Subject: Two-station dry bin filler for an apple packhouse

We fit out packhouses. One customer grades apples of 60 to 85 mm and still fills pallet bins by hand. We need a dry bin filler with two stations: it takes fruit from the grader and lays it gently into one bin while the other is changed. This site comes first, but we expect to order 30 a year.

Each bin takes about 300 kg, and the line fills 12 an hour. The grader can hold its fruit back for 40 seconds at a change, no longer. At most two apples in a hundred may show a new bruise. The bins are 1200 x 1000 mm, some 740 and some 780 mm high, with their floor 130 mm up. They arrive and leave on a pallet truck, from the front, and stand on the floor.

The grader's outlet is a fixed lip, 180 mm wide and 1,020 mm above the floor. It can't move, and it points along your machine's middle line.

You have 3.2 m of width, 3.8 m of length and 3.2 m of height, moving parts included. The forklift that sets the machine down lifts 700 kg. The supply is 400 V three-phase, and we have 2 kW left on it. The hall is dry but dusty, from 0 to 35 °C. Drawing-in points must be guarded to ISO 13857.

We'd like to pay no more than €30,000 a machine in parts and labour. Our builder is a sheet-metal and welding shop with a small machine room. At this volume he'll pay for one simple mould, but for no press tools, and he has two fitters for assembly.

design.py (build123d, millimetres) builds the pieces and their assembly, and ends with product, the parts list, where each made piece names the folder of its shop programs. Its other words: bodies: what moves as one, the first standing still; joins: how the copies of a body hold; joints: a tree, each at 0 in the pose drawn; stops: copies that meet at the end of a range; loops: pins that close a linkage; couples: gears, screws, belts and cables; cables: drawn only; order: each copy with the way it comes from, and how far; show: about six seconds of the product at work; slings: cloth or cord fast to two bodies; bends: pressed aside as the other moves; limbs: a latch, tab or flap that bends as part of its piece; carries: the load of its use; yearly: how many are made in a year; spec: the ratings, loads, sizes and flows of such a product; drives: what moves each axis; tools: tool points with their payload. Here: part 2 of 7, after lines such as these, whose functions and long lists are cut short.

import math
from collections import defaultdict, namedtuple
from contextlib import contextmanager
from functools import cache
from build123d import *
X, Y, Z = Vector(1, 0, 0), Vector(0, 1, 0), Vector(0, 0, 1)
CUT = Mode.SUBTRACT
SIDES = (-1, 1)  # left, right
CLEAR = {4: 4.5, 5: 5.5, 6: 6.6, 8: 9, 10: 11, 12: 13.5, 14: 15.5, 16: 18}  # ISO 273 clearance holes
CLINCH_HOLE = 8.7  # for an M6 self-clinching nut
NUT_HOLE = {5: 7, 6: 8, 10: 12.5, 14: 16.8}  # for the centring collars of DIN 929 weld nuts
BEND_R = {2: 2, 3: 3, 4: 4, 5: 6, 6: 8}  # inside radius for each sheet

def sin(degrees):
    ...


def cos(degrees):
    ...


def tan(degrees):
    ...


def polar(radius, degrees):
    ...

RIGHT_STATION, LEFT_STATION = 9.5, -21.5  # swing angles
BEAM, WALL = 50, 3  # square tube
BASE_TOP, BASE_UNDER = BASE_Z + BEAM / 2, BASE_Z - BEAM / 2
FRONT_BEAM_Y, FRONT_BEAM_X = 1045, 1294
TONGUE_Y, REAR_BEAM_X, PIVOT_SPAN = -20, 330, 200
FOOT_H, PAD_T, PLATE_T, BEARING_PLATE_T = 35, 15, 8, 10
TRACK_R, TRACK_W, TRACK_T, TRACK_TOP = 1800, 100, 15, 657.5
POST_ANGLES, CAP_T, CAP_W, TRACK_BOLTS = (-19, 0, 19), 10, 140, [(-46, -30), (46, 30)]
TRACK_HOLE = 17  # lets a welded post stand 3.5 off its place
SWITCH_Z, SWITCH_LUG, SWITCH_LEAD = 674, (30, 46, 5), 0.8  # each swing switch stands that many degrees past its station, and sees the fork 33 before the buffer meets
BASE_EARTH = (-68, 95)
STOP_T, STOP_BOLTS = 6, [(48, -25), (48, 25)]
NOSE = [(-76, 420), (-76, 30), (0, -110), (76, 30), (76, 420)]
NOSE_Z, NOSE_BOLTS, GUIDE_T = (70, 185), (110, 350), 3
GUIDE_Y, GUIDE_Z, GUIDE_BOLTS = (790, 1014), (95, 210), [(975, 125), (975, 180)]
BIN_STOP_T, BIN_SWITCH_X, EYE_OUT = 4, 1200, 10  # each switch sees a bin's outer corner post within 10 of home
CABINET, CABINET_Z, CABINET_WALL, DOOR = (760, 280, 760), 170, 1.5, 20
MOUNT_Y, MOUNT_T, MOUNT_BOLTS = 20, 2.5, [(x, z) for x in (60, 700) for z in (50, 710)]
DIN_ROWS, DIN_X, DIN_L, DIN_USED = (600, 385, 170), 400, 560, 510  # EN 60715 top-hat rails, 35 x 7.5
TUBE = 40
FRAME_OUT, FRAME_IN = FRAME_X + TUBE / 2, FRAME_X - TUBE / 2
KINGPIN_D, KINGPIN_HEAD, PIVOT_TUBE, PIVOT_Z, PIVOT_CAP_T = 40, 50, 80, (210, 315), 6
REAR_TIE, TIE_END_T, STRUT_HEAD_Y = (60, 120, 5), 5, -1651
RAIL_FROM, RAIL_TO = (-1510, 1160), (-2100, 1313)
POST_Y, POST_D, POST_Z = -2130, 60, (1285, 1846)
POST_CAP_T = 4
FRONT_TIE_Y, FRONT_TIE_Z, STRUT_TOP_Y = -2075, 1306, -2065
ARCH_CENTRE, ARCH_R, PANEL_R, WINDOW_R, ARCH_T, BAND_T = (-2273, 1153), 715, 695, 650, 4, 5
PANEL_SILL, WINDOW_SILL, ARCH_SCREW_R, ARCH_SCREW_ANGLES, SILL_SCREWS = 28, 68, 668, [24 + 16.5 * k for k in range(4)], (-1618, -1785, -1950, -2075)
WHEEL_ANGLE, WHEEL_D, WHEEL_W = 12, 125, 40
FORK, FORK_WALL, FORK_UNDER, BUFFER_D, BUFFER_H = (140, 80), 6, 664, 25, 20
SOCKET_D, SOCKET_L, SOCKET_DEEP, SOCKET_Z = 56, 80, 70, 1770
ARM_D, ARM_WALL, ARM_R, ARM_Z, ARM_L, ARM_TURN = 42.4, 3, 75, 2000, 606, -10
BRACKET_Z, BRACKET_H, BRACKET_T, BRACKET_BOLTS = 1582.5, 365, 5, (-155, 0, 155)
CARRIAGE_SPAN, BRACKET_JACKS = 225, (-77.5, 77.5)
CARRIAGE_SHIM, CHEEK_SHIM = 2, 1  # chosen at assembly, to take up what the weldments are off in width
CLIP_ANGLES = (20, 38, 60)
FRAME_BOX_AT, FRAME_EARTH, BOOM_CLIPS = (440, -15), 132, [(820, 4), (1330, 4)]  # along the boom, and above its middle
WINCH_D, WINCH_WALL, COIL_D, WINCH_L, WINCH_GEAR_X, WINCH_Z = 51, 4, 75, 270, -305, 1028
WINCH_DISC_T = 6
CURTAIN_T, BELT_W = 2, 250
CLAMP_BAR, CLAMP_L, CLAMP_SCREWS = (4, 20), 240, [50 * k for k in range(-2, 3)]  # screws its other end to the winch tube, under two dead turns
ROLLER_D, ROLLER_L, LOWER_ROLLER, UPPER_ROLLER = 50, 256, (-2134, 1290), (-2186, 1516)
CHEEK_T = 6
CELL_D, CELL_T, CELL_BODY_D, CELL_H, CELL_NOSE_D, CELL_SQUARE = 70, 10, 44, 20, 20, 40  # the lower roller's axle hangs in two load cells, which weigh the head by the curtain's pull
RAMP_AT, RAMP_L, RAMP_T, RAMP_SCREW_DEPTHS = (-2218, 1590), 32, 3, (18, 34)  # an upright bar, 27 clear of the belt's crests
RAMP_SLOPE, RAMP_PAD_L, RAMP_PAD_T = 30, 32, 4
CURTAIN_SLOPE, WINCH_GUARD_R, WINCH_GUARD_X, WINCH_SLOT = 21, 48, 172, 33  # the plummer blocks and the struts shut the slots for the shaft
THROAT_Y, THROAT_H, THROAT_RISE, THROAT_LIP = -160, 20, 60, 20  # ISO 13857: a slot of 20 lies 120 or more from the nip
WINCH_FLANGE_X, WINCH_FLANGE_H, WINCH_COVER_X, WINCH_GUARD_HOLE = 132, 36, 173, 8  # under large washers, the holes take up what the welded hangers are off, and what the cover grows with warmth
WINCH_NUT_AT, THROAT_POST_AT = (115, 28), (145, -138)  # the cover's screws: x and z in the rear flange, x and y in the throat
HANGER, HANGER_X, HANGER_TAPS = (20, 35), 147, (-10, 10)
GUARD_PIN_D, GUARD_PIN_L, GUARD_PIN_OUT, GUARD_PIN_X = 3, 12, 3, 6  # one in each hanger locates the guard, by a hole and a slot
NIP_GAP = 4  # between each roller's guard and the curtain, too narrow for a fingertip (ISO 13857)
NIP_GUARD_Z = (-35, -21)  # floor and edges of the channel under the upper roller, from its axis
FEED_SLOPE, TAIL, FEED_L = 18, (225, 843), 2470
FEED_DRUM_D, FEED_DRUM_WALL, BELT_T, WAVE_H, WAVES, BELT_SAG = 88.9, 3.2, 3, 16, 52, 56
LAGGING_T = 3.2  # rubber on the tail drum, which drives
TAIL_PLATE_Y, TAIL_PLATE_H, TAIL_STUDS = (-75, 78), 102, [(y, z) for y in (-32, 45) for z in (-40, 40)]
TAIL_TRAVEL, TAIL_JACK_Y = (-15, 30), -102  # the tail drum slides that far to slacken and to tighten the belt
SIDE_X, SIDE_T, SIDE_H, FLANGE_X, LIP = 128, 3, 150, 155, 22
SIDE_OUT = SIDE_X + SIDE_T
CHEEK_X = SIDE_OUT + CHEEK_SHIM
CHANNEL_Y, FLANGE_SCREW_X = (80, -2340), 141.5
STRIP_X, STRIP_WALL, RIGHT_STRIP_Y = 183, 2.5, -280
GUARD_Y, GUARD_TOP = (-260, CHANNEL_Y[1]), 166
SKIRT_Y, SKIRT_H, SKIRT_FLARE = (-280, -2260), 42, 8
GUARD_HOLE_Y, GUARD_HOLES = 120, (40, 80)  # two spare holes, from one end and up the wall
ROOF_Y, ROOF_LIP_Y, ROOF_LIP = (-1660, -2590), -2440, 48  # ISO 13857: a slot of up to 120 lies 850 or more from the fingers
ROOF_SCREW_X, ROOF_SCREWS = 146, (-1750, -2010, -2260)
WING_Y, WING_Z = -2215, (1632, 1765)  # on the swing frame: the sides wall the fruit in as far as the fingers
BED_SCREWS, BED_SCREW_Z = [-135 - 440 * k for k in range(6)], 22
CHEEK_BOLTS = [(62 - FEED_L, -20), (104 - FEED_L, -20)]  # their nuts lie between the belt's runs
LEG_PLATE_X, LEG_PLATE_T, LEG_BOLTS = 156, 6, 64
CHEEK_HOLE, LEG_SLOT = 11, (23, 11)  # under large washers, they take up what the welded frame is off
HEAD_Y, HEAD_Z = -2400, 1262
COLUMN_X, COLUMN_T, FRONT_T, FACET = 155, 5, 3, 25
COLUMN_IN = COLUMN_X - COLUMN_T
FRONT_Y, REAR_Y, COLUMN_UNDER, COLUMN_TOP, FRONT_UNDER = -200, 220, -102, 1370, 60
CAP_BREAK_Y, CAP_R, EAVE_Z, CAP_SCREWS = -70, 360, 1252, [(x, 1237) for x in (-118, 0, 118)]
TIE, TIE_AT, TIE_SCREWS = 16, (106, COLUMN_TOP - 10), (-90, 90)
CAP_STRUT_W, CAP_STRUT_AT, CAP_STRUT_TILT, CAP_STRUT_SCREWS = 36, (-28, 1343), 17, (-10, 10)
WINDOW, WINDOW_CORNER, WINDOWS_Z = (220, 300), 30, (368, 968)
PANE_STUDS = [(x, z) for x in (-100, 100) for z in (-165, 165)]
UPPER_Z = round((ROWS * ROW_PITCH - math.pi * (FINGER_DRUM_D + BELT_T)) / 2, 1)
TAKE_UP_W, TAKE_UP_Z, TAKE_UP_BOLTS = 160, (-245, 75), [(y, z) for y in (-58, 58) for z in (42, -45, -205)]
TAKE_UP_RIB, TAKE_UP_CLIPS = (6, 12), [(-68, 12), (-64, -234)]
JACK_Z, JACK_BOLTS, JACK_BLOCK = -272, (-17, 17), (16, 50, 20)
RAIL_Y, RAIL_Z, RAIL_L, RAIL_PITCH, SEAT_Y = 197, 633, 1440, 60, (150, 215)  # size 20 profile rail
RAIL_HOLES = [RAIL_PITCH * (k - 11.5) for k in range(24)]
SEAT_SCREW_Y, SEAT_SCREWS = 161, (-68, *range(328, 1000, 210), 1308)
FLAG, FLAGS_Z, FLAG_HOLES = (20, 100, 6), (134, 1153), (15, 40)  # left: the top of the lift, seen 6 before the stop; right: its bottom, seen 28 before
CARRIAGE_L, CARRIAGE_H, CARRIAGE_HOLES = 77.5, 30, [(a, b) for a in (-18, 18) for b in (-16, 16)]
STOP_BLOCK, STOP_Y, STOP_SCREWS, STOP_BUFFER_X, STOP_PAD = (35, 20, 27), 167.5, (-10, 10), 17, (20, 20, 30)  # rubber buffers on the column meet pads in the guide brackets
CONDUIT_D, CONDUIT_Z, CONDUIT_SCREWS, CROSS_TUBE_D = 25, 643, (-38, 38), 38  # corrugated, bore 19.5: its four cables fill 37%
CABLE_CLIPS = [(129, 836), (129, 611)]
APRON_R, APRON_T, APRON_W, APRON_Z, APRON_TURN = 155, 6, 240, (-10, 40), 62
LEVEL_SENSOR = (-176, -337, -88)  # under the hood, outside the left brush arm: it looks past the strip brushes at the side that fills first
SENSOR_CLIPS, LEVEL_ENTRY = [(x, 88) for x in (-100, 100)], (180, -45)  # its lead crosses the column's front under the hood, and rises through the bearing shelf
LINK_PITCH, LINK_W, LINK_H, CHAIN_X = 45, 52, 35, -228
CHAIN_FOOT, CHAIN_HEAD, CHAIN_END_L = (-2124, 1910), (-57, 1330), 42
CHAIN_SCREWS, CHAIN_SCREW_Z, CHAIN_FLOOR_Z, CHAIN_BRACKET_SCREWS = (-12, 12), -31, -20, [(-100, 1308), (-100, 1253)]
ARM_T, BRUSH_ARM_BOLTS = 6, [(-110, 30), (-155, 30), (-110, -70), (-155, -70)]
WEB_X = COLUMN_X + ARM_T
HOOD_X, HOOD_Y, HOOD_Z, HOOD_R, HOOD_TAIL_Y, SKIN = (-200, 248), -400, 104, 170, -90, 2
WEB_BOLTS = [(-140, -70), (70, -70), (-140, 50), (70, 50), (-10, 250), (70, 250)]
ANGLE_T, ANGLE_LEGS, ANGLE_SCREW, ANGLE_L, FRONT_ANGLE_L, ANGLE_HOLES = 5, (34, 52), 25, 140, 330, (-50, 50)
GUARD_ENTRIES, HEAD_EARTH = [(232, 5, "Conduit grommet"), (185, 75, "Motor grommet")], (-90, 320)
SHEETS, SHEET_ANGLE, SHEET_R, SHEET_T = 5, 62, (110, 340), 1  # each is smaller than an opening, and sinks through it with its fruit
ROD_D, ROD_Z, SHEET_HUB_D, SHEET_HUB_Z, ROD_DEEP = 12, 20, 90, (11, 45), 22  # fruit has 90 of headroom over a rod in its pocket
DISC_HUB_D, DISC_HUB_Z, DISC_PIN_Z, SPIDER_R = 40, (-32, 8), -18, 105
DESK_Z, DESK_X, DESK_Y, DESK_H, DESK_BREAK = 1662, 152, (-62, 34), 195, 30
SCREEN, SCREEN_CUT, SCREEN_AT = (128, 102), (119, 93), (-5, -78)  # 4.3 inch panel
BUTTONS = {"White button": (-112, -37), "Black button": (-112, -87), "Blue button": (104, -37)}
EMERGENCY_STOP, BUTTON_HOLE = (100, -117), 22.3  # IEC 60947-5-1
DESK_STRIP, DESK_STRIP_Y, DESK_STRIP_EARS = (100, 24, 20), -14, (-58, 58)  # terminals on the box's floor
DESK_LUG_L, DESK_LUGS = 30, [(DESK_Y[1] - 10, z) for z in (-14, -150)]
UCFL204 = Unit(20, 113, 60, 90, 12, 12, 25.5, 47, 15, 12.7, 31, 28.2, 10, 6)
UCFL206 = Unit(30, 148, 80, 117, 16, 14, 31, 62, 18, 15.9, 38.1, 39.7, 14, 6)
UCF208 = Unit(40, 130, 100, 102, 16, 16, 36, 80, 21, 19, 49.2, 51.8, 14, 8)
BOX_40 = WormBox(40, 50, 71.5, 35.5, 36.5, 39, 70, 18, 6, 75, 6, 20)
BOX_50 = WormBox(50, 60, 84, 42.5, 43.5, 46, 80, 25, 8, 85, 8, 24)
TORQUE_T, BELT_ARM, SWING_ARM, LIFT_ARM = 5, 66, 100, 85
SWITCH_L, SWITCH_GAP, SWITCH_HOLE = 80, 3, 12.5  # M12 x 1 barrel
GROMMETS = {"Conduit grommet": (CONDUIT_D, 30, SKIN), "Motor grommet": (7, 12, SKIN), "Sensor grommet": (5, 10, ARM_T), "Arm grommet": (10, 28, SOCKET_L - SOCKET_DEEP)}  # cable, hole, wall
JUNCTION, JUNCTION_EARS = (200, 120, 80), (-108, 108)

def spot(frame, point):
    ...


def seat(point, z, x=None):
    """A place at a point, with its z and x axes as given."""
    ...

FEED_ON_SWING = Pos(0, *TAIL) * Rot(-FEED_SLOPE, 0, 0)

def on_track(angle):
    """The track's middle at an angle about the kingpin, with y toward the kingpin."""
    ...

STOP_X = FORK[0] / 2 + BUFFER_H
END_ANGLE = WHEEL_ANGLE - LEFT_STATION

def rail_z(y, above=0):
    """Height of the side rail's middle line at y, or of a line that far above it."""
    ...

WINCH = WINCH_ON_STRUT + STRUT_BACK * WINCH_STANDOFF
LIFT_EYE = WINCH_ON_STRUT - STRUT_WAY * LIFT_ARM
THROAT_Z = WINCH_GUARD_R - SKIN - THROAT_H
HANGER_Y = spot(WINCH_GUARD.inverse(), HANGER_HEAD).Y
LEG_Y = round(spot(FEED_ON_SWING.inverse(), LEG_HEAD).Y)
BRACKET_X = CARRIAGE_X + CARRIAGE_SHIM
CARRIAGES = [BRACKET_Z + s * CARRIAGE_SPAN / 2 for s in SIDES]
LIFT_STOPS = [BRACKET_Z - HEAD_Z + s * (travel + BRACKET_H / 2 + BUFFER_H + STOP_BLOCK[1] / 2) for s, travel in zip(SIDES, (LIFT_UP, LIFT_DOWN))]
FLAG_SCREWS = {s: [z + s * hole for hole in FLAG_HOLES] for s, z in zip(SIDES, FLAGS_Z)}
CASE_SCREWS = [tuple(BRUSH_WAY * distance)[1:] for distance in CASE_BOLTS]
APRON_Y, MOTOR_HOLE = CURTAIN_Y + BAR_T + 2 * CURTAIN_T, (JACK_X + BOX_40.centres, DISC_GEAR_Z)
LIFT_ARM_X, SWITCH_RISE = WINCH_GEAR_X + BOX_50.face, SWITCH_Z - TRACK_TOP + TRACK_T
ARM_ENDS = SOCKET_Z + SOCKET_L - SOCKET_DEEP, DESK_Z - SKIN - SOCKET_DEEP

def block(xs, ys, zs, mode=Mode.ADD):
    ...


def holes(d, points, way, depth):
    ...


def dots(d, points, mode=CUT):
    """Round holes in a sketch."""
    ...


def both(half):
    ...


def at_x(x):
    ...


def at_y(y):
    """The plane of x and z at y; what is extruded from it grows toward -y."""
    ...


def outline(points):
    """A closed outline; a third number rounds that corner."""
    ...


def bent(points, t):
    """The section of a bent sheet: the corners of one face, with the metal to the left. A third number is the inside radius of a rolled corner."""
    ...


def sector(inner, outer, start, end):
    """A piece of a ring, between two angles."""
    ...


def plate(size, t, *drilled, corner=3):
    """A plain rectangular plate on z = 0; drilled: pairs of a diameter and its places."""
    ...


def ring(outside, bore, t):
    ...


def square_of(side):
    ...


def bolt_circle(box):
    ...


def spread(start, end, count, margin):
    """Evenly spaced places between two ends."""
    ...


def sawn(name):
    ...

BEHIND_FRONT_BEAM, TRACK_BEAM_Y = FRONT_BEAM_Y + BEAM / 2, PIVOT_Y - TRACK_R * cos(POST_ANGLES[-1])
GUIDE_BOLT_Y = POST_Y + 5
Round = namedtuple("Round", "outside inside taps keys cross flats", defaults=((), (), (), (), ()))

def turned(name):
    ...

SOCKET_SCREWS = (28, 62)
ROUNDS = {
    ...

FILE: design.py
    "Sheet hub": Round(((SHEET_HUB_D, SHEET_HUB_Z[1] - SHEET_HUB_Z[0]),), ((UCFL206.bore + 0.1, SHEET_HUB_Z[1] - SHEET_HUB_Z[0]),), cross=[(ROD_D + 0.2, ROD_Z - SHEET_HUB_Z[0], 360 / SHEETS * k, ROD_DEEP + 1) for k in range(SHEETS)]),
    "Disc hub": Round(((DISC_HUB_D, DISC_HUB_Z[1] - DISC_HUB_Z[0]),), ((20, DISC_HUB_Z[1] - DISC_HUB_Z[0]),), cross=[(6, DISC_PIN_Z - DISC_HUB_Z[0], 0, DISC_HUB_D)]),
    "Arm socket": Round(((SOCKET_D, SOCKET_L),), (GROMMETS["Arm grommet"][1:], (ARM_D + 0.4, SOCKET_L)), cross=[(6, z, 0, 8) for z in SOCKET_SCREWS])}


def make_front_beam():
    return sawn("Front beam")


def make_tongue():
    return sawn("Tongue")


def make_spine():
    return sawn("Spine")


def make_tie():
    return sawn("Tie")


def make_side_beam():
    return sawn("Side beam")


def make_track_beam():
    return sawn("Track beam")


def make_pivot_beam():
    return sawn("Pivot beam")


def make_rear_beam():
    return sawn("Rear beam")


def make_track_post():
    return sawn("Track post")


def make_end_post():
    return sawn("End post")


def make_upright():
    return sawn("Upright")


def make_nose_spacer():
    return sawn("Nose spacer")


def make_pivot_tube():
    return sawn("Pivot tube")


def make_boom():
    return sawn("Boom")


def make_rear_tie():
    return sawn("Rear tie")


def make_side_rail():
    return sawn("Side rail")


def make_guide_post():
    return sawn("Guide post")


def make_cross_tie():
    return sawn("Cross tie")


def make_crossbar():
    return sawn("Crossbar")


def make_front_strut():
    return sawn("Front strut")


def make_rear_strut():
    return sawn("Rear strut")


def make_torque_strut():
    return sawn("Torque strut")


def make_leg_bar():
    return sawn("Leg bar")


def make_leg():
    return sawn("Leg")


def make_rung():
    return sawn("Rung")


def make_wheel_fork():
    return sawn("Wheel fork")


def make_beam_sleeve():
    return sawn("Beam sleeve")


def make_post_sleeve():
    return sawn("Post sleeve")


def make_strut_sleeve():
    return sawn("Strut sleeve")


def make_torque_spacer():
    return sawn("Torque spacer")


def make_tail_spacer():
    return sawn("Tail spacer")


def make_lift_spacer():
    return turned("Lift spacer")


def make_winch_sleeve():
    return sawn("Winch sleeve")


def make_winch_tube():
    return sawn("Winch tube")


CLAMP_HOLES = [(CLAMP_L / 2 + x, CLAMP_BAR[0] / 2, 0) for x in CLAMP_SCREWS]
CLAMP_R = WINCH_D / 2 + CURTAIN_T + CLAMP_BAR[0] / 2


def make_clamp_bar():
    with BuildPart() as part:
        add(sawn("Clamp bar"))
        with Locations(*[seat(mouth, Y) for mouth in CLAMP_HOLES]):
            CounterSinkHole(CLEAR[5] / 2, SUNK_HEAD[5][0] / 2, CLAMP_BAR[0], 90)
    return part.part


def make_guard_hanger():
    return sawn("Guard hanger")


def make_feed_drum_tube():
    return sawn("Feed drum tube")


def make_tail_drum_tube():
    return sawn("Tail drum tube")


def make_finger_drum_tube():
    return sawn("Finger drum tube")


def make_cross_tube():
    return sawn("Cross tube")


def make_curtain_bar():
    return sawn("Curtain bar")


def make_cap_tie():
    return sawn("Cap tie")


def make_cap_strut():
    return sawn("Cap strut")


def make_desk_lug():
    return sawn("Desk lug")


def make_jack_block():
    return sawn("Jack block")


def make_take_up_rib():
    return sawn("Take-up rib")


def make_lift_stop():
    return sawn("Lift stop")


def make_stop_pad():
    return sawn("Stop pad")


def make_case_spacer():
    return sawn("Case spacer")


def make_sheet_rod():
    return sawn("Sheet rod")


def make_kingpin():
    return turned("Kingpin")


def make_idle_wheel_shaft():
    return turned("Idle wheel shaft")


def make_drive_wheel_shaft():
    return turned("Drive wheel shaft")


def make_winch_shaft():
    return turned("Winch shaft")


def make_roller():
    return turned("Roller")


def make_roller_axle():
    return turned("Roller axle")


def make_tail_shaft():
    return turned("Tail shaft")


def make_head_axle():
    return turned("Head axle")


def make_head_hub():
    return turned("Head hub")


def make_finger_hub():
    return turned("Finger hub")


def make_upper_shaft():
    return turned("Upper shaft")


def make_lower_shaft():
    return turned("Lower shaft")


def make_brush_shaft():
    return turned("Brush shaft")


def make_jack_shaft():
    return turned("Jack shaft")


def make_hollow_shaft():
    return turned("Hollow shaft")


def make_inner_shaft():
    return turned("Inner shaft")


def make_sheet_hub():
    return turned("Sheet hub")


def make_disc_hub():
    return turned("Disc hub")


def make_arm_socket():
    return turned("Arm socket")


# ---------------------------------------------------------------- base: plates and guides

def make_foot_pad():
    return plate((BEAM, BEAM - 6), PAD_T, (16, [(0, 0)]))


def make_pivot_plate():  # UCF208 bolt square
    return plate((170, PIVOT_SPAN + BEAM - 16), PAD_T, (56, [(0, 0)]), (CLEAR[UCF208.bolt], square_of(UCF208.bolts)), (6, [BASE_EARTH]))


def make_post_cap():
    return plate((CAP_W, TRACK_W), CAP_T, (TRACK_HOLE, TRACK_BOLTS))


def make_post_lid():
    return plate((BEAM, BEAM), POST_CAP_T, corner=6)


def make_beam_end():
    with BuildPart() as part:
        with BuildSketch(at_x(0)):
            add(outline([(945, 102, 5), (FRONT_BEAM_Y - BEAM / 2, 102, 3), (FRONT_BEAM_Y - BEAM / 2, BASE_UNDER, 3), (BEHIND_FRONT_BEAM, BASE_UNDER, 3), (BEHIND_FRONT_BEAM, BASE_TOP), (1005, 203, 5), (945, 203, 5)]))
            dots(CLEAR[8], GUIDE_BOLTS)
        extrude(amount=PLATE_T)
    return part.part


def make_bin_stop():
    """On the front beam's face, astride the tongue; its low wings reach the bins' outer posts."""
    half = [(30, BASE_TOP + 5, 3), (30, BASE_UNDER + 6, 3), (1260, BASE_UNDER + 6, 3), (1260, BASE_TOP, 3), (600, BASE_TOP, 10), (600, 285, 20)]
    with BuildPart() as part:
        with BuildSketch(at_y(0)):
            add(outline(half + [(-x, *rest) for x, *rest in half[::-1]]))
            with Locations(*[(s * x, 215) for s in SIDES for x in (100, 280)]):
                RectangleRounded(70, 60, 12, mode=CUT)
        extrude(amount=BIN_STOP_T)
    return part.part


TRACK_SEATS = [*map(on_track, POST_ANGLES), on_track(-END_ANGLE) * Pos(CAP_W / 2 - STOP_X, 0, 0), on_track(END_ANGLE) * Pos(STOP_X + BEAM / 2, 0, 0)]
RIGHT_STOP = on_track(RIGHT_STATION + WHEEL_ANGLE) * Pos(STOP_X, 0, 0)


def make_track():
    with BuildPart() as part:
        with BuildSketch():
            add(sector(TRACK_R - TRACK_W / 2, TRACK_R + TRACK_W / 2, 229, 311))
            with Locations(*[place * Pos(s * (CAP_W / 2 + 95), 0, 0) for s, place in zip(SIDES, TRACK_SEATS[-2:])]):
                Rectangle(200, 200, mode=CUT)  # the ends stop 5 short of their caps' edges
            dots(10, [spot(place, (*bolt, 0)) for place in TRACK_SEATS for bolt in TRACK_BOLTS])
            dots(8, [spot(RIGHT_STOP, (*bolt, 0)) for bolt in STOP_BOLTS])
        extrude(amount=TRACK_T)
    return part.part


def make_swing_stop():
    with BuildPart() as part:
        with BuildSketch(at_y(40)):
            add(bent([(0, 38), (0, 0), (66, 0)], STOP_T))
        extrude(amount=80)
        holes(CLEAR[8], [(*bolt, 0) for bolt in STOP_BOLTS], Z, STOP_T)
    return part.part


def make_switch_lug():
    return plate(SWITCH_LUG[:2], SWITCH_LUG[2], (SWITCH_HOLE, [(0, SWITCH_RISE - SWITCH_LUG[1] / 2)]))


def make_nose_guide():
    with BuildPart() as part:
        with BuildSketch():
            add(bent([*NOSE[:2], (*NOSE[2], 6), *NOSE[3:]], GUIDE_T))
        extrude(amount=NOSE_Z[1] - NOSE_Z[0])
    return part.part


def make_nose_plate():
    with BuildPart() as part:
        with BuildSketch():
            add(outline([(*corner, 9) for corner in NOSE]))
            add(outline([(-45, 90, 5), (-45, 40, 5), (0, -40, 5), (45, 40, 5), (45, 90, 5)]), mode=CUT)
            with Locations((0, 230), (0, 430)):
                RectangleRounded(90, 120, 5, mode=CUT)
            dots(CLEAR[8], [(0, y) for y in NOSE_BOLTS])
        extrude(amount=GUIDE_T)
    return part.part


def make_side_guide():
    """A channel whose web runs on as a lead-in for the bin; the same piece, turned over, serves on the other side."""
    half, middle = (GUIDE_Z[1] - GUIDE_Z[0]) / 2, sum(GUIDE_Z) / 2
    with BuildPart() as part:
        with BuildSketch(at_y(GUIDE_Y[1])):
            add(bent([(42, half), (0, half), (0, -half), (42, -half)], GUIDE_T))
        extrude(amount=GUIDE_Y[1] - GUIDE_Y[0])
        with BuildSketch(Plane.XY.offset(8 - half)):
            add(bent([(0, GUIDE_Y[0]), (0, GUIDE_Y[0] - 25), (25, GUIDE_Y[0] - 68)], GUIDE_T))
        extrude(amount=2 * half - 16)
        holes(8, [(0, y, z - middle) for y, z in GUIDE_BOLTS], X, GUIDE_T)  # flush studs leave the bin a smooth face
    return part.part


def make_kingpin_washer():
    return ring(KINGPIN_HEAD, CLEAR[12], 5)


DIN_SCREWS = both(DIN_L / 2 - 10)


def make_mounting_plate():
    with BuildPart() as part:
        with BuildSketch(at_y(MOUNT_Y + MOUNT_T)):
            with Locations((CABINET[0] / 2, CABINET[2] / 2)):
                RectangleRounded(690, 710, 8)
            dots(CLEAR[8], MOUNT_BOLTS)
            dots(NUT_HOLE[5], [(DIN_X + x, z) for x in DIN_SCREWS for z in DIN_ROWS])
        extrude(amount=MOUNT_T)
    return part.part


# ---------------------------------------------------------------- swing frame: plates

def make_pivot_cap():
    return plate((PIVOT_TUBE, PIVOT_TUBE), PIVOT_CAP_T, (KINGPIN_HEAD + 0.4, [(0, 0)]), corner=8)


def make_fork_lid():
    return plate(FORK, PLATE_T, corner=12)


def make_torque_lug():
    return plate((2 * (SWING_ARM - FORK[0] / 2), 50), PLATE_T, (8, [(0, 0)]))


def make_box_plate():
    return plate((2 * FRAME_EARTH + 24, 36), PLATE_T, (5, [(x, 0) for x in JUNCTION_EARS]), (6, [(FRAME_EARTH, 0)]))


def make_guide_post_lid():
    return plate((TUBE, POST_D), POST_CAP_T, corner=6)


def make_tube_end():
    return plate((TUBE, TUBE), POST_CAP_T, corner=6)


def make_rear_tie_end():
    return plate(REAR_TIE[:2], TIE_END_T, corner=2 * REAR_TIE[2])


def make_crossbar_end():
    return plate((BEAM - 2, TUBE / sin(45) - 6), POST_CAP_T)


def make_chain_lug():
    high = CHAIN_FOOT[1] + CHAIN_FLOOR_Z - POST_Z[1] - POST_CAP_T
    return plate((TUBE + 6, high), ARM_T, (CLEAR[5], [(x, high / 2 + CHAIN_SCREW_Z - CHAIN_FLOOR_Z) for x in CHAIN_SCREWS]))


def make_leg_plate():
    with BuildPart() as part:
        with BuildSketch():
            RectangleRounded(56, LEG_BOLTS + LEG_SLOT[0] + 19, 3)
            with Locations(*[(FLANGE_SCREW_X - LEG_PLATE_X, y) for y in both(LEG_BOLTS / 2)]):
                SlotOverall(*LEG_SLOT, rotation=90, mode=CUT)
        extrude(amount=LEG_PLATE_T)
    return part.part


def on_arch(radius, angle):
    return ARCH_CENTRE[0] + radius * cos(angle), ARCH_CENTRE[1] + radius * sin(angle)


def above_rail(front_y, above):
    """All that lies behind front_y and above a line along the side rail."""
    return outline([(front_y, rail_z(front_y, above)), (RAIL_FROM[0], rail_z(RAIL_FROM[0], above)), (RAIL_FROM[0], 2000), (front_y, 2000)])


ARCH_SCREWS = [*[on_arch(ARCH_SCREW_R, angle) for angle in ARCH_SCREW_ANGLES], *[(y, rail_z(y, WINDOW_SILL - 20)) for y in SILL_SCREWS]]
POST_BACK = POST_Y + POST_D / 2
BAND_FROM = 3.4
BAND_TO = math.degrees(math.acos((POST_BACK - ARCH_CENTRE[0]) / (ARCH_R - BAND_T)))


def make_arch():
    with BuildSketch() as window:
        dots(2 * WINDOW_R, [ARCH_CENTRE], Mode.ADD)
        add(above_rail(POST_BACK + 12, WINDOW_SILL), mode=Mode.INTERSECT)
        fillet(window.vertices(), 14)
    with BuildPart() as part:
        with BuildSketch(at_x(0)):
            dots(2 * ARCH_R, [ARCH_CENTRE], Mode.ADD)
            add(above_rail(POST_BACK, 2), mode=Mode.INTERSECT)
            add(window.sketch, mode=CUT)
            dots(CLEAR[5], ARCH_SCREWS)
        extrude(amount=ARCH_T)
    return part.part


def make_arch_band():
    with BuildPart() as part:
        with BuildSketch(at_x(-TUBE / 2)):
            add(sector(ARCH_R - BAND_T, ARCH_R, BAND_FROM, BAND_TO))
        extrude(amount=TUBE)
        for angle in CLIP_ANGLES:
            holes(5, [(10, *polar(ARCH_R - 2 * BAND_T, angle))], Vector(0, *polar(1, angle)), 3 * BAND_T)
    return part.part


def make_arch_panel():
    with BuildPart() as part:
        with BuildSketch(at_x(0)):
            dots(2 * PANEL_R, [ARCH_CENTRE], Mode.ADD)
            add(above_rail(POST_BACK + 4, PANEL_SILL), mode=Mode.INTERSECT)
            dots(CLEAR[5], ARCH_SCREWS)
        extrude(amount=3)
    return part.part


ROLLERS, CELL_SCREWS = (LOWER_ROLLER, UPPER_ROLLER), square_of(CELL_SQUARE)


def on_feed(y, z):
    """A point of the conveyor's side, in the swing frame's y and z."""
    return tuple(spot(FEED_ON_SWING, (0, y, z)))[1:]


def off_swing(y, z):
    """A point of the swing frame, in the conveyor's y and z."""
    return tuple(spot(FEED_ON_SWING.inverse(), (0, y, z)))[1:]


RAMP = Pos(0, *RAMP_AT) * Rot(90, 0, 0)
RAMP_SCREWS = [tuple(spot(RAMP, (0, 0, -depth)))[1:] for depth in RAMP_SCREW_DEPTHS]

def make_cheek():
    top, front, under = FRONT_TIE_Z + TUBE / 2, FRONT_TIE_Y - TUBE / 2, LOWER_ROLLER[1] - CELL_D / 2 - 2
    with BuildPart() as part:
        with BuildSketch(at_x(0)):
            add(outline([(front + TUBE, top), (*on_feed(118 - FEED_L, -8), 5), (*on_feed(50 - FEED_L, -8), 5), (*on_feed(34 - FEED_L, -30), 5), (*on_feed(-32 - FEED_L, -30), 5), (-2163, WING_Z[0] + 4, 5), (-2212, WING_Z[0] + 4, 5), (-2212, 1498, 15), (-2172, 1470, 15), (-2172, under, 15), (front, under, 5), (front, top)]))
            dots(CLEAR[10], [UPPER_ROLLER])
            with Locations(LOWER_ROLLER):
                Circle(CELL_NOSE_D / 2 + 2, mode=CUT)
                dots(5, CELL_SCREWS)
            dots(CHEEK_HOLE, [on_feed(*bolt) for bolt in CHEEK_BOLTS])
            dots(CLEAR[4], RAMP_SCREWS)
        extrude(amount=CHEEK_T)
    return part.part


CHEEK_BOLT_SPAN = CHEEK_BOLTS[1][0] - CHEEK_BOLTS[0][0]


def make_cheek_shim():
    return plate((CHEEK_BOLT_SPAN + 24, 24), CHEEK_SHIM, (CLEAR[6], [(x, 0) for x in both(CHEEK_BOLT_SPAN / 2)]))


def make_roller_guard():  # with the cheeks, it shuts both nips of the lower roller, and touches neither roller nor curtain
    top, back = FRONT_TIE_Z + TUBE / 2, FRONT_TIE_Y - TUBE / 2
    (y0, z0), (y1, z1, _) = curtain_line()[:2]
    foot = z0 + (back - SKIN - y0) * (z1 - z0) / (y1 - y0) + NIP_GAP / cos(CURTAIN_SLOPE)
    with BuildPart() as part:
        with BuildSketch(at_x(0)):
            add(bent([(back, foot), (back, top), (y1 + NIP_GAP, top)], SKIN))
        extrude(amount=CHEEK_X - 1, both=True)
    return part.part


def make_nip_guard():  # fills the slot between the curtain's runs, and so shuts both nips of the upper roller; its ends drain
    half, (floor, edge) = ROLLER_D / 2 - NIP_GAP, NIP_GUARD_Z
    with BuildPart() as part:
        with BuildSketch(at_x(0)):
            add(bent([(-half, edge), (-half, floor), (half, floor), (half, edge)], SKIN))
        extrude(amount=CHEEK_X, both=True)
    return part.part


HANGER_BOLTS = [(x, HANGER_Y + y, WINCH_GUARD_R - SKIN) for x in both(HANGER_X) for y in HANGER_TAPS]
WINCH_NUTS = [Vector(x, WINCH_GUARD_R, WINCH_NUT_AT[1]) for x in both(WINCH_NUT_AT[0])]
THROAT_POSTS = [Vector(x, THROAT_POST_AT[1], 0) for x in both(THROAT_POST_AT[0])]


def under_throat(z):
    """A point of the winch cover's front wall, which rises from under the coil to the throat."""
    return -(WINCH_GUARD_R + z * cos(THROAT_RISE)) / sin(THROAT_RISE), z


ROUND_COIL = [(WINCH_GUARD_R, WINCH_GUARD_R), (WINCH_GUARD_R, -WINCH_GUARD_R * tan((90 + THROAT_RISE) / 2), WINCH_GUARD_R)]


def make_winch_guard():  # roof and end walls round the winch; the clear cover lies on the walls' edges
    top, bend, slot = WINCH_GUARD_R, BEND_R[SKIN] + SKIN, WINCH_SLOT / 2
    lip, pin_hole = THROAT_Y - bend - SKIN, GUARD_PIN_D + 0.4
    with BuildPart() as part:
        with BuildSketch(at_y(top)):
            add(bent([(WINCH_GUARD_X, -2 * top), (WINCH_GUARD_X, top), (-WINCH_GUARD_X, top), (-WINCH_GUARD_X, -2 * top)], SKIN))
        extrude(amount=top - THROAT_Y)
        with BuildSketch(at_x(0)):
            shaft = [(*under_throat(-slot), 2), (slot, -slot, slot), (slot, slot, slot), (*under_throat(slot), 2)]
            add(outline([*ROUND_COIL, *shaft, (*under_throat(THROAT_Z), bend), (THROAT_Y, THROAT_Z, 2), (THROAT_Y, top)]))
        extrude(amount=WINCH_GUARD_X, both=True, mode=Mode.INTERSECT)
        block(both(WINCH_FLANGE_X + SKIN), (top - bend - SKIN, top), (0, top), CUT)  # bend reliefs
        with BuildSketch(at_x(0)):
            add(bent([(top, top - WINCH_FLANGE_H), (top, top), (lip + SKIN, top), (lip + SKIN, top + THROAT_LIP - SKIN)], SKIN))
        extrude(amount=WINCH_FLANGE_X, both=True)
        with BuildSketch(Plane.XY.offset(top)):
            dots(pin_hole, [(GUARD_PIN_X - HANGER_X, HANGER_Y)], Mode.ADD)
            with Locations((GUARD_PIN_X + HANGER_X, HANGER_Y)):
                SlotCenterToCenter(WINCH_GUARD_HOLE - 6, pin_hole)
        extrude(amount=-SKIN, mode=CUT)
        holes(WINCH_GUARD_HOLE, HANGER_BOLTS, Z, SKIN)
        holes(CLINCH_HOLE, [post + Z * top for post in THROAT_POSTS], -Z, SKIN)
        holes(CLINCH_HOLE, WINCH_NUTS, -Y, SKIN)
    return part.part


def make_winch_cover():  # clear, so that the coil and its clamp bar can be inspected
    with BuildPart() as part:
        with BuildSketch(at_x(0)):
            add(bent([*ROUND_COIL, under_throat(THROAT_Z), (THROAT_Y, THROAT_Z), (THROAT_Y, THROAT_Z - THROAT_LIP)], SKIN))
        extrude(amount=WINCH_COVER_X, both=True)
        holes(WINCH_GUARD_HOLE, WINCH_NUTS, Y, SKIN)
        holes(WINCH_GUARD_HOLE, [post + Z * THROAT_Z for post in THROAT_POSTS], -Z, SKIN)
    return part.part


def make_ramp():  # carries the rubber pad between the feed belt and the fingers
    ear = -RAMP_SCREW_DEPTHS[-1] - 8
    with BuildPart() as part:
        with BuildSketch(at_y(RAMP_L / 2)):
            add(bent([(CHEEK_X, ear), (CHEEK_X, 0), (-CHEEK_X, 0), (-CHEEK_X, ear)], RAMP_T))
        extrude(amount=RAMP_L)
        holes(4, [(-CHEEK_X, 0, -depth) for depth in RAMP_SCREW_DEPTHS], X, 2 * CHEEK_X)
    return part.part


def make_ramp_pad():  # its free lip bears an apple over the gap, and folds away from a finger that the belt draws in
    knee = RAMP_L / 2 + RAMP_PAD_T
    with BuildPart() as part:
        with BuildSketch(at_x(-BELT_W / 2)):
            add(bent([(-RAMP_L / 2, 0), (knee, 0), (knee + RAMP_PAD_L * sin(RAMP_SLOPE), -RAMP_PAD_L * cos(RAMP_SLOPE))], RAMP_PAD_T))
        extrude(amount=BELT_W)
    return part.part


def make_guide_bracket():
    """Carries two size 20 carriages; the same piece, turned over, serves on the other side."""
    web = POST_Y - POST_D / 2 - 4
    with BuildPart() as part:
        with BuildSketch(Plane.XY.offset(-BRACKET_H / 2)):
            add(bent([(FRAME_OUT, POST_BACK - 2), (FRAME_OUT, web), (BRACKET_X, web), (BRACKET_X, HEAD_Y + SEAT_SCREW_Y - 16)], BRACKET_T))
        extrude(amount=BRACKET_H)
        holes(CLEAR[8], [(FRAME_OUT, GUIDE_BOLT_Y, z) for z in BRACKET_BOLTS], X, BRACKET_T)
        holes(6, [(FRAME_OUT, GUIDE_BOLT_Y, z) for z in BRACKET_JACKS], X, BRACKET_T)
        holes(CLEAR[5], [(BRACKET_X, HEAD_Y + RAIL_Y + b, z - BRACKET_Z + a) for z in CARRIAGES for a, b in CARRIAGE_HOLES], X, BRACKET_T)
        holes(SWITCH_HOLE, [(BRACKET_X, HEAD_Y + SEAT_SCREW_Y, 0)], X, BRACKET_T)
    return part.part


def make_carriage_shim():
    return plate((50, CARRIAGE_W), CARRIAGE_SHIM, (CLEAR[5], CARRIAGE_HOLES))


def torque_arm(box, eye, bolt=8):
    """Bolts to a worm box's side flange, and holds the box from turning with its shaft."""
    hub, end = box.circle / 2 + 9, 1.5 * bolt + 1
    way = Vector(eye).normalized()
    lean = math.degrees(math.acos((hub - end) / Vector(eye).length))
    a, b = (way.rotate(Axis.Z, s * lean) for s in SIDES)
    with BuildPart() as part:
        with BuildSketch():
            with BuildLine():
                ThreePointArc(b * hub, -way * hub, a * hub)
                Line(a * hub, Vector(eye) + a * end)
                ThreePointArc(Vector(eye) + a * end, Vector(eye) + way * end, Vector(eye) + b * end)
                Line(Vector(eye) + b * end, b * hub)
            make_face()
            Circle(box.circle / 2 - 12, mode=CUT)
            dots(CLEAR[box.screw], bolt_circle(box))
            dots(CLEAR[bolt], [eye])
        extrude(amount=TORQUE_T)
    return part.part


LIFT_EYE_ON_BOX = (WINCH.Z - LIFT_EYE.Z, LIFT_EYE.Y - WINCH.Y)


def make_belt_torque_arm():
    return torque_arm(BOX_40, (BELT_ARM, 0))


def make_swing_torque_arm():
    return torque_arm(BOX_40, (SWING_ARM, 0))


def make_lift_torque_arm():
    return torque_arm(BOX_50, LIFT_EYE_ON_BOX, 12)


def make_end_washer():
    return ring(28, CLEAR[6], 3)


def make_winch_disc():
    return ring(WINCH_D - 2 * WINCH_WALL - 0.4, BOX_50.bore + 0.3, WINCH_DISC_T)


def make_tail_disc():
    return ring(FEED_DRUM_D - 2 * (LAGGING_T + FEED_DRUM_WALL) - 0.4, 20.3, PLATE_T)


def make_operator_arm():
    low, high = ARM_ENDS
    with BuildPart() as part:
        with BuildLine():
            FilletPolyline((0, 0, low), (0, 0, ARM_Z), (0, -ARM_L, ARM_Z), (0, -ARM_L, high), radius=ARM_R)
        with BuildSketch(Plane.XY.offset(low)):
            Circle(ARM_D / 2)
            Circle(ARM_D / 2 - ARM_WALL, mode=CUT)
        sweep()
    return part.part


def make_desk_shell():
    front, back = DESK_Y
    with BuildPart() as part:
        with BuildSketch(at_x(-DESK_X)):
            add(bent([(back, 0), (front, 0), (front, -DESK_H), (back - DESK_BREAK, -DESK_H)], SKIN))
        extrude(amount=2 * DESK_X)
        with BuildSketch(at_y(front + SKIN)):
            with Locations(SCREEN_AT):
                Rectangle(*SCREEN_CUT)
            dots(BUTTON_HOLE, [*BUTTONS.values(), EMERGENCY_STOP], Mode.ADD)
        extrude(amount=SKIN, mode=CUT)
        holes(ARM_D + 1.1, [(0, 0, 0)], -Z, SKIN)
        holes(CLEAR[4], [(x, DESK_STRIP_Y, -DESK_H) for x in DESK_STRIP_EARS], Z, SKIN)
    return part.part


def make_desk_cheek():
    front, back = DESK_Y
    with BuildPart() as part:
        with BuildSketch(at_x(0)):
            add(outline([(back, -SKIN), (front + SKIN, -SKIN, SKIN), (front + SKIN, SKIN - DESK_H, SKIN), (back - DESK_BREAK + SKIN, SKIN - DESK_H), (back, DESK_BREAK - DESK_H)]))
            dots(CLEAR[5], DESK_LUGS)
        extrude(amount=SKIN)
    return part.part


def make_desk_back():
    back = DESK_Y[1]
    with BuildPart() as part:
        with BuildSketch(at_x(SKIN + 0.3 - DESK_X)):
            add(bent([(back - DESK_BREAK + 3.42, 3.42 - DESK_H), (back, DESK_BREAK - DESK_H), (back, -SKIN - 0.5)], SKIN))
        extrude(amount=2 * (DESK_X - SKIN - 0.3))
    return part.part


# ---------------------------------------------------------------- feed conveyor

GUARD_SCREWS, SKIRT_SCREWS = spread(*GUARD_Y, 5, 40), spread(*SKIRT_Y, 5, 50)
UNDER_SCREWS = [*SKIRT_SCREWS, *(LEG_Y + y for y in both(LEG_BOLTS / 2))]
TAIL_HOLES = [(y, 0) for y in (*both(UCFL204.bolts / 2), BELT_ARM)]
TAIL_JACK_STUDS = [(TAIL_JACK_Y, z) for z in JACK_BOLTS]


def conveyor_side(side):
    half, nose, relief = SIDE_H / 2, -FEED_L - 24, CHANNEL_Y[1] - 6
    with BuildPart() as part:
        with BuildSketch(at_y(CHANNEL_Y[0])):
            add(bent([(FLANGE_X, half - LIP), (FLANGE_X, half), (SIDE_X, half), (SIDE_X, -half), (FLANGE_X, -half), (FLANGE_X, LIP - half)], SIDE_T))
        extrude(amount=CHANNEL_Y[0] - CHANNEL_Y[1])
        with BuildSketch(at_x(SIDE_X)):
            wing = [(relief, half - 9, 3), (relief, GUARD_TOP, 30), (-FEED_L + 34, GUARD_TOP), (*off_swing(WING_Y, WING_Z[1]), 20), (*off_swing(WING_Y, WING_Z[0]), 8), (nose, 19, 5)]
            add(outline([(CHANNEL_Y[1], half - 9), *wing, (nose, 9 - half, 12), (CHANNEL_Y[1], 9 - half)]))
        extrude(amount=SIDE_T)
        with BuildSketch(at_x(SIDE_X)):
            with Locations((CHANNEL_Y[0], 0)):
                SlotCenterToCenter(2 * (CHANNEL_Y[0] - TAIL_HOLES[0][0] - TAIL_TRAVEL[0]), 26)  # the tail shaft and the tips of its bearing's bolts
            dots(6, [*TAIL_STUDS, *TAIL_JACK_STUDS], Mode.ADD)
            dots(CLEAR[6], [(y, BED_SCREW_Z) for y in BED_SCREWS], Mode.ADD)
            dots(CLINCH_HOLE, CHEEK_BOLTS, Mode.ADD)
            dots(CLEAR[10], [(-FEED_L, 0)], Mode.ADD)
        extrude(amount=SIDE_T, mode=CUT)
        holes(CLINCH_HOLE, [(FLANGE_SCREW_X, y, half) for y in GUARD_SCREWS], -Z, SIDE_T)
        holes(CLINCH_HOLE, [(FLANGE_SCREW_X, y, -half) for y in UNDER_SCREWS], Z, SIDE_T)
        if side < 0:
            mirror(about=Plane.YZ, mode=Mode.REPLACE)
    return part.part


def make_left_conveyor_side():
    return conveyor_side(-1)


def make_right_conveyor_side():
    return conveyor_side(1)


def make_tail_plate():
    """Carries a UCFL204 unit; a jack screw slides it in the conveyor's side to tension and track the belt."""
    with BuildPart() as part:
        with BuildSketch(at_x(0)):
            with Locations((sum(TAIL_PLATE_Y) / 2, 0)):
                RectangleRounded(TAIL_PLATE_Y[1] - TAIL_PLATE_Y[0], TAIL_PLATE_H, 5)
            with Locations(*[(y - sum(TAIL_TRAVEL) / 2, z) for y, z in TAIL_STUDS]):
                SlotCenterToCenter(TAIL_TRAVEL[1] - TAIL_TRAVEL[0], 7.5, mode=CUT)
            Circle(13, mode=CUT)
            dots(10, TAIL_HOLES[:2])
            dots(8, TAIL_HOLES[2:])
        extrude(amount=BEARING_PLATE_T)
    return part.part


def make_slider_bed():
    top = FEED_DRUM_D / 2
    with BuildPart() as part:
        with BuildSketch(at_y(-70)):
            add(bent([(SIDE_X, 5), (SIDE_X, top), (-SIDE_X, top), (-SIDE_X, 5)], SIDE_T))
        extrude(amount=FEED_L - 140)
        holes(CLINCH_HOLE, [(-SIDE_X, y, BED_SCREW_Z) for y in BED_SCREWS], X, 2 * SIDE_X)
    return part.part


def make_fruit_guard():
    top, foot = (135, GUARD_TOP), (124, SIDE_H / 2)
    rise = Vector(top[0] - foot[0], 0, top[1] - foot[1]).normalized()
    outward = Y.cross(rise)
    with BuildPart() as part:
        with BuildSketch(at_y(GUARD_Y[0])):
            add(bent([(FLANGE_X, GUARD_TOP), top, foot, (FLANGE_X - 2, SIDE_H / 2)], SKIN))  # the upper edge is turned out, to carry the roof
        extrude(amount=GUARD_Y[0] - GUARD_Y[1])
        holes(CLEAR[5], [Vector(foot[0], GUARD_Y[1] + GUARD_HOLE_Y, foot[1]) + rise * up - outward * SKIN for up in GUARD_HOLES], outward, 3 * SKIN)
        holes(CLEAR[6], [(FLANGE_SCREW_X, y, SIDE_H / 2) for y in GUARD_SCREWS], Z, SKIN)
        for y in GUARD_SCREWS:  # room for the key above each screw
            block((top[0] + 2.5, FLANGE_X + 1), (y - 12, y + 12), (GUARD_TOP - 8, GUARD_TOP + 1), CUT)
        holes(CLINCH_HOLE, [(ROOF_SCREW_X, y, GUARD_TOP) for screw in ROOF_SCREWS for y in (screw, sum(GUARD_Y) - screw)], -Z, SKIN)  # at both ends, as the same piece serves on both sides
    return part.part


def make_feed_roof():  # makes a tunnel of the belt's upper end; its lips shut the gaps over the falling tops of the conveyor's sides
    wall, foot, top = SIDE_OUT + 2.5, GUARD_TOP - ROOF_LIP, (GUARD_TOP, GUARD_TOP + SKIN)
    with BuildPart() as part:
        block(both(FLANGE_X), (ROOF_Y[0], GUARD_Y[1]), top)
        block(both(SIDE_OUT), (GUARD_Y[1], ROOF_LIP_Y), top)
        with BuildSketch(at_y(ROOF_LIP_Y)):
            add(bent([(-wall, foot), (-wall, GUARD_TOP), (wall, GUARD_TOP), (wall, foot)], SKIN))
        extrude(amount=ROOF_LIP_Y - ROOF_Y[1])
        holes(CLEAR[6], [(x, y, GUARD_TOP) for x in both(ROOF_SCREW_X) for y in ROOF_SCREWS], Z, SKIN)
    return part.part


def make_skirt():
    wall, top = SIDE_X + 1, -SIDE_H / 2
    with BuildPart() as part:
        with BuildSketch(at_y(SKIRT_Y[0])):
            add(bent([(FLANGE_X - 2, top), (wall, top), (wall + SKIRT_H * tan(SKIRT_FLARE), top - SKIRT_H)], SKIN))
        extrude(amount=SKIRT_Y[0] - SKIRT_Y[1])
        holes(CLEAR[6], [(FLANGE_SCREW_X, y, -SIDE_H / 2) for y in SKIRT_SCREWS], -Z, SKIN)
    return part.part


def strip_section():
    """An extruded rounded cover, whose barbs clip behind the lips of the conveyor's side."""
    edge, behind = SIDE_H / 2 - LIP - 0.2, FLANGE_X - SIDE_T - 0.1
    leg = [(FLANGE_X + 0.5, edge), (behind, edge), (behind, edge + 0.8), (behind - 4, edge - 0.8), (behind - 4, edge - STRIP_WALL), (FLANGE_X - 0.5, edge - STRIP_WALL)]
    with BuildSketch() as section:
        with BuildLine():
            for s in SIDES:
                Polyline(*[(x, s * z) for x, z in leg])
            for (x, z), crown in ((leg[0], STRIP_X), (leg[-1], STRIP_X - STRIP_WALL)):
                ThreePointArc((x, z), (crown, 0), (x, -z))
        make_face()
    return section.sketch


STRIP_LENGTHS = {"Left side strip": CHANNEL_Y[0] - CHANNEL_Y[1], "Right side strip": RIGHT_STRIP_Y - CHANNEL_Y[1]}


def side_strip(name):
    with BuildPart() as part:
        extrude(strip_section(), amount=STRIP_LENGTHS[name])
    return part.part


def make_left_side_strip():
    return side_strip("Left side strip")


def make_right_side_strip():
    return side_strip("Right side strip")


# ---------------------------------------------------------------- column

TAKE_UPS = {"upper left": (-1, UPPER_Z, 1), "upper right": (1, UPPER_Z, 1), "lower left": (-1, 0, -1)}  # side, shaft, which way it pulls
CAP_LINE = [(REAR_Y, COLUMN_TOP), (CAP_BREAK_Y, COLUMN_TOP, CAP_R), (FRONT_Y - SKIN, EAVE_Z), (FRONT_Y - SKIN, EAVE_Z - 30)]
CAP_SLOPE = math.degrees(math.atan2(COLUMN_TOP - EAVE_Z, CAP_BREAK_Y - FRONT_Y + SKIN))
SIDE_FRONT = FRONT_Y + FACET - COLUMN_T + 2 * FRONT_T * sin(45)  # the facets' inner faces end here
CAP_STRUT = Pos(-COLUMN_IN, *CAP_STRUT_AT) * Rot(CAP_STRUT_TILT, 0, 0)
TIES = [TIE_AT, *[tuple(spot(CAP_STRUT, (0, y, 0)))[1:] for y in CAP_STRUT_SCREWS]]
STOP_HOLES = [(STOP_Y + y, z) for y in STOP_SCREWS for z in LIFT_STOPS]


def under_cap(y):
    """Height of the cap's underside on its front slope."""
    return EAVE_Z + (y - FRONT_Y + SKIN) * tan(CAP_SLOPE) - SKIN / cos(CAP_SLOPE)


def seat_screws(*sides):
    """Heights of the screws through a rail seat, with those that hold the flags of these sides."""
    return sorted({*SEAT_SCREWS, *(z for side in sides for z in FLAG_SCREWS[side])})


def column_side(side):
    with BuildPart() as part:
        with BuildSketch(at_x(0)):
            add(outline([(SIDE_FRONT, COLUMN_UNDER), (REAR_Y, COLUMN_UNDER, 5), (REAR_Y, COLUMN_TOP - SKIN), (CAP_BREAK_Y + SKIN * tan(CAP_SLOPE / 2), COLUMN_TOP - SKIN, CAP_R), (SIDE_FRONT, under_cap(SIDE_FRONT))]))
            with Locations((0, 0), (0, UPPER_Z)):
                SlotOverall(132, 30, rotation=90, mode=CUT)  # the shafts and the tips of the bearing bolts
            for s, z, way in TAKE_UPS.values():
                if s == side:
                    dots(6, [(a, z + way * b) for a, b in TAKE_UP_BOLTS])
                    dots(6, [(a, z + way * JACK_Z) for a in JACK_BOLTS])
            dots(CROSS_TUBE_D + 0.5, [(0, CONDUIT_Z)])
            dots(6, [*[(0, CONDUIT_Z + z) for z in CONDUIT_SCREWS], *[(SEAT_SCREW_Y, z) for z in seat_screws(side)]])
            dots(CLEAR[8], STOP_HOLES)
            dots(CLEAR[6], TIES)
            if side < 0:
                dots(6, BRUSH_ARM_BOLTS)
                dots(6, CHAIN_BRACKET_SCREWS)
            else:
                dots(6, [*WEB_BOLTS, HEAD_EARTH])
                dots(CLEAR[8], CASE_SCREWS[:1])
                dots(5, CABLE_CLIPS)
                dots(5, [tuple(spot(place, (0, ANGLE_SCREW, z)))[1:] for place in GUARD_ANGLES for z in ANGLE_HOLES])
        extrude(amount=COLUMN_T)
    return part.part


def make_left_column_side():
    return column_side(-1)


def make_right_column_side():
    return column_side(1)


def make_column_front():
    flat, reach = COLUMN_X - FACET, COLUMN_IN + FRONT_T * sin(45) - (COLUMN_X - FACET)
    low, high = under_cap(FRONT_Y) - 1.5, under_cap(FRONT_Y + reach) - 1.5
    with BuildPart() as part:
        with BuildSketch(Plane.XY.offset(FRONT_UNDER)):
            add(bent([(-flat - reach, FRONT_Y + reach), (-flat, FRONT_Y), (flat, FRONT_Y), (flat + reach, FRONT_Y + reach)], FRONT_T))
        extrude(amount=high - FRONT_UNDER)
        block(both(flat), (FRONT_Y, SIDE_FRONT), (low, high), CUT)
        for s in SIDES:  # each facet rises with the cap
            with BuildSketch(Plane((s * flat, FRONT_Y, low), x_dir=(s, 1, 0), z_dir=(1, -s, 0))):
                Polygon((-5, 0), (4, 0), (reach / sin(45), high - low), (-5, high - low), align=None)
            extrude(amount=2 * FRONT_T, both=True, mode=CUT)
        with BuildSketch(at_y(FRONT_Y + FRONT_T)):
            with Locations(*[(0, z) for z in WINDOWS_Z]):
                RectangleRounded(*WINDOW, WINDOW_CORNER)
                dots(4, PANE_STUDS, Mode.ADD)
            dots(NUT_HOLE[6], CAP_SCREWS, Mode.ADD)
            dots(5, SENSOR_CLIPS, Mode.ADD)
        extrude(amount=FRONT_T, mode=CUT)
    return part.part


def make_column_cap():
    with BuildPart() as part:
        with BuildSketch(at_x(-COLUMN_X)):
            add(bent(CAP_LINE, SKIN))
        extrude(amount=2 * COLUMN_X)
        with BuildSketch(Plane((0, *CAP_LINE[2]), x_dir=X, z_dir=(0, -sin(CAP_SLOPE), cos(CAP_SLOPE)))):
            for s in SIDES:  # the corners follow the column's facets
                Polygon((s * (COLUMN_X - FACET), -40), (s * (COLUMN_X - FACET), 3), (s * COLUMN_X, (FACET + SKIN) / cos(CAP_SLOPE)), (s * COLUMN_X, -40), align=None)
        extrude(amount=-40, mode=CUT)
        holes(CLEAR[6], [(x, FRONT_Y, z) for x, z in CAP_SCREWS], -Y, SKIN)
        holes(CLEAR[6], [(x, TIE_AT[0], COLUMN_TOP) for x in TIE_SCREWS], -Z, SKIN)
    return part.part


def make_pane():
    return plate((WINDOW[0] + 20, WINDOW[1] + 56), SKIN, (CLEAR[4], PANE_STUDS), corner=10)


def make_sensor_lug():
    return plate((-2 * (WEB_X + LEVEL_SENSOR[0]), 32), ARM_T, (SWITCH_HOLE, [(0, 0)]), corner=2)


def make_rail_seat():
    """Carries a size 20 profile rail; the same piece serves on both sides."""
    with BuildPart() as part:
        with BuildSketch(at_x(0)):
            with Locations((sum(SEAT_Y) / 2, 0)):
                RectangleRounded(SEAT_Y[1] - SEAT_Y[0], RAIL_L, 3)
            dots(5, [(RAIL_Y, z) for z in RAIL_HOLES])
            dots(CLEAR[6], [(SEAT_SCREW_Y, z - RAIL_Z) for z in seat_screws(*SIDES)])
            dots(8, [(y, z - RAIL_Z) for y, z in STOP_HOLES])
        extrude(amount=PLATE_T)
    return part.part


def make_switch_flag():
    return plate(FLAG[:2], FLAG[2], (CLEAR[6], [(0, y) for y in FLAG_HOLES]))


def make_take_up_plate():
    with BuildPart() as part:
        with BuildSketch(at_x(0)):
            with Locations((0, sum(TAKE_UP_Z) / 2)):
                RectangleRounded(TAKE_UP_W, TAKE_UP_Z[1] - TAKE_UP_Z[0], 10)
            with Locations(*TAKE_UP_BOLTS):
                SlotOverall(28, 7.5, rotation=90, mode=CUT)
            Circle(13, mode=CUT)
            dots(10, [(0, z) for z in both(UCFL204.bolts / 2)])
            dots(8, [(BELT_ARM, 0)])
            dots(5, TAKE_UP_CLIPS)
        extrude(amount=BEARING_PLATE_T)
    return part.part


def make_conduit_flange():
    with BuildPart() as part:
        with BuildSketch():
            SlotOverall(100, 48, rotation=90)
            Circle(GROMMETS["Conduit grommet"][1] / 2, mode=CUT)
            dots(CLEAR[6], [(0, y) for y in CONDUIT_SCREWS])
        extrude(amount=SKIN)
    return part.part


def make_chain_bracket():
    face, tip = CHAIN_HEAD[0] - LINK_H / 2, CHAIN_X - LINK_W / 2 - 4
    with BuildPart() as part:
        with BuildSketch(Plane.XY.offset(1235)):
            add(bent([(tip, face), (-COLUMN_X, face), (-COLUMN_X, -114)][::-1], 3))
        extrude(amount=88)
        with BuildSketch(at_y(face)):
            Polygon((tip, 1235), (-COLUMN_X - 14, 1235), (tip, 1282), align=None)
            dots(CLEAR[5], [(CHAIN_X + x, CHAIN_HEAD[1] + CHAIN_SCREW_Z) for x in CHAIN_SCREWS], Mode.ADD)
        extrude(amount=3, mode=CUT)
        holes(CLEAR[6], [(-COLUMN_X, *screw) for screw in CHAIN_BRACKET_SCREWS], -X, 3)
    return part.part


APRON_CORNER, APRON_WAY = Vector(APRON_Y, APRON_Z[0] - APRON_R * tan(APRON_TURN / 2)), -Vector(sin(APRON_TURN), cos(APRON_TURN))


def past_apron(distance):
    """A point that far beyond the apron's curve, on the face that the pad lies on."""
    return tuple(APRON_CORNER + APRON_WAY * (APRON_R * tan(APRON_TURN / 2) + distance))[:2]
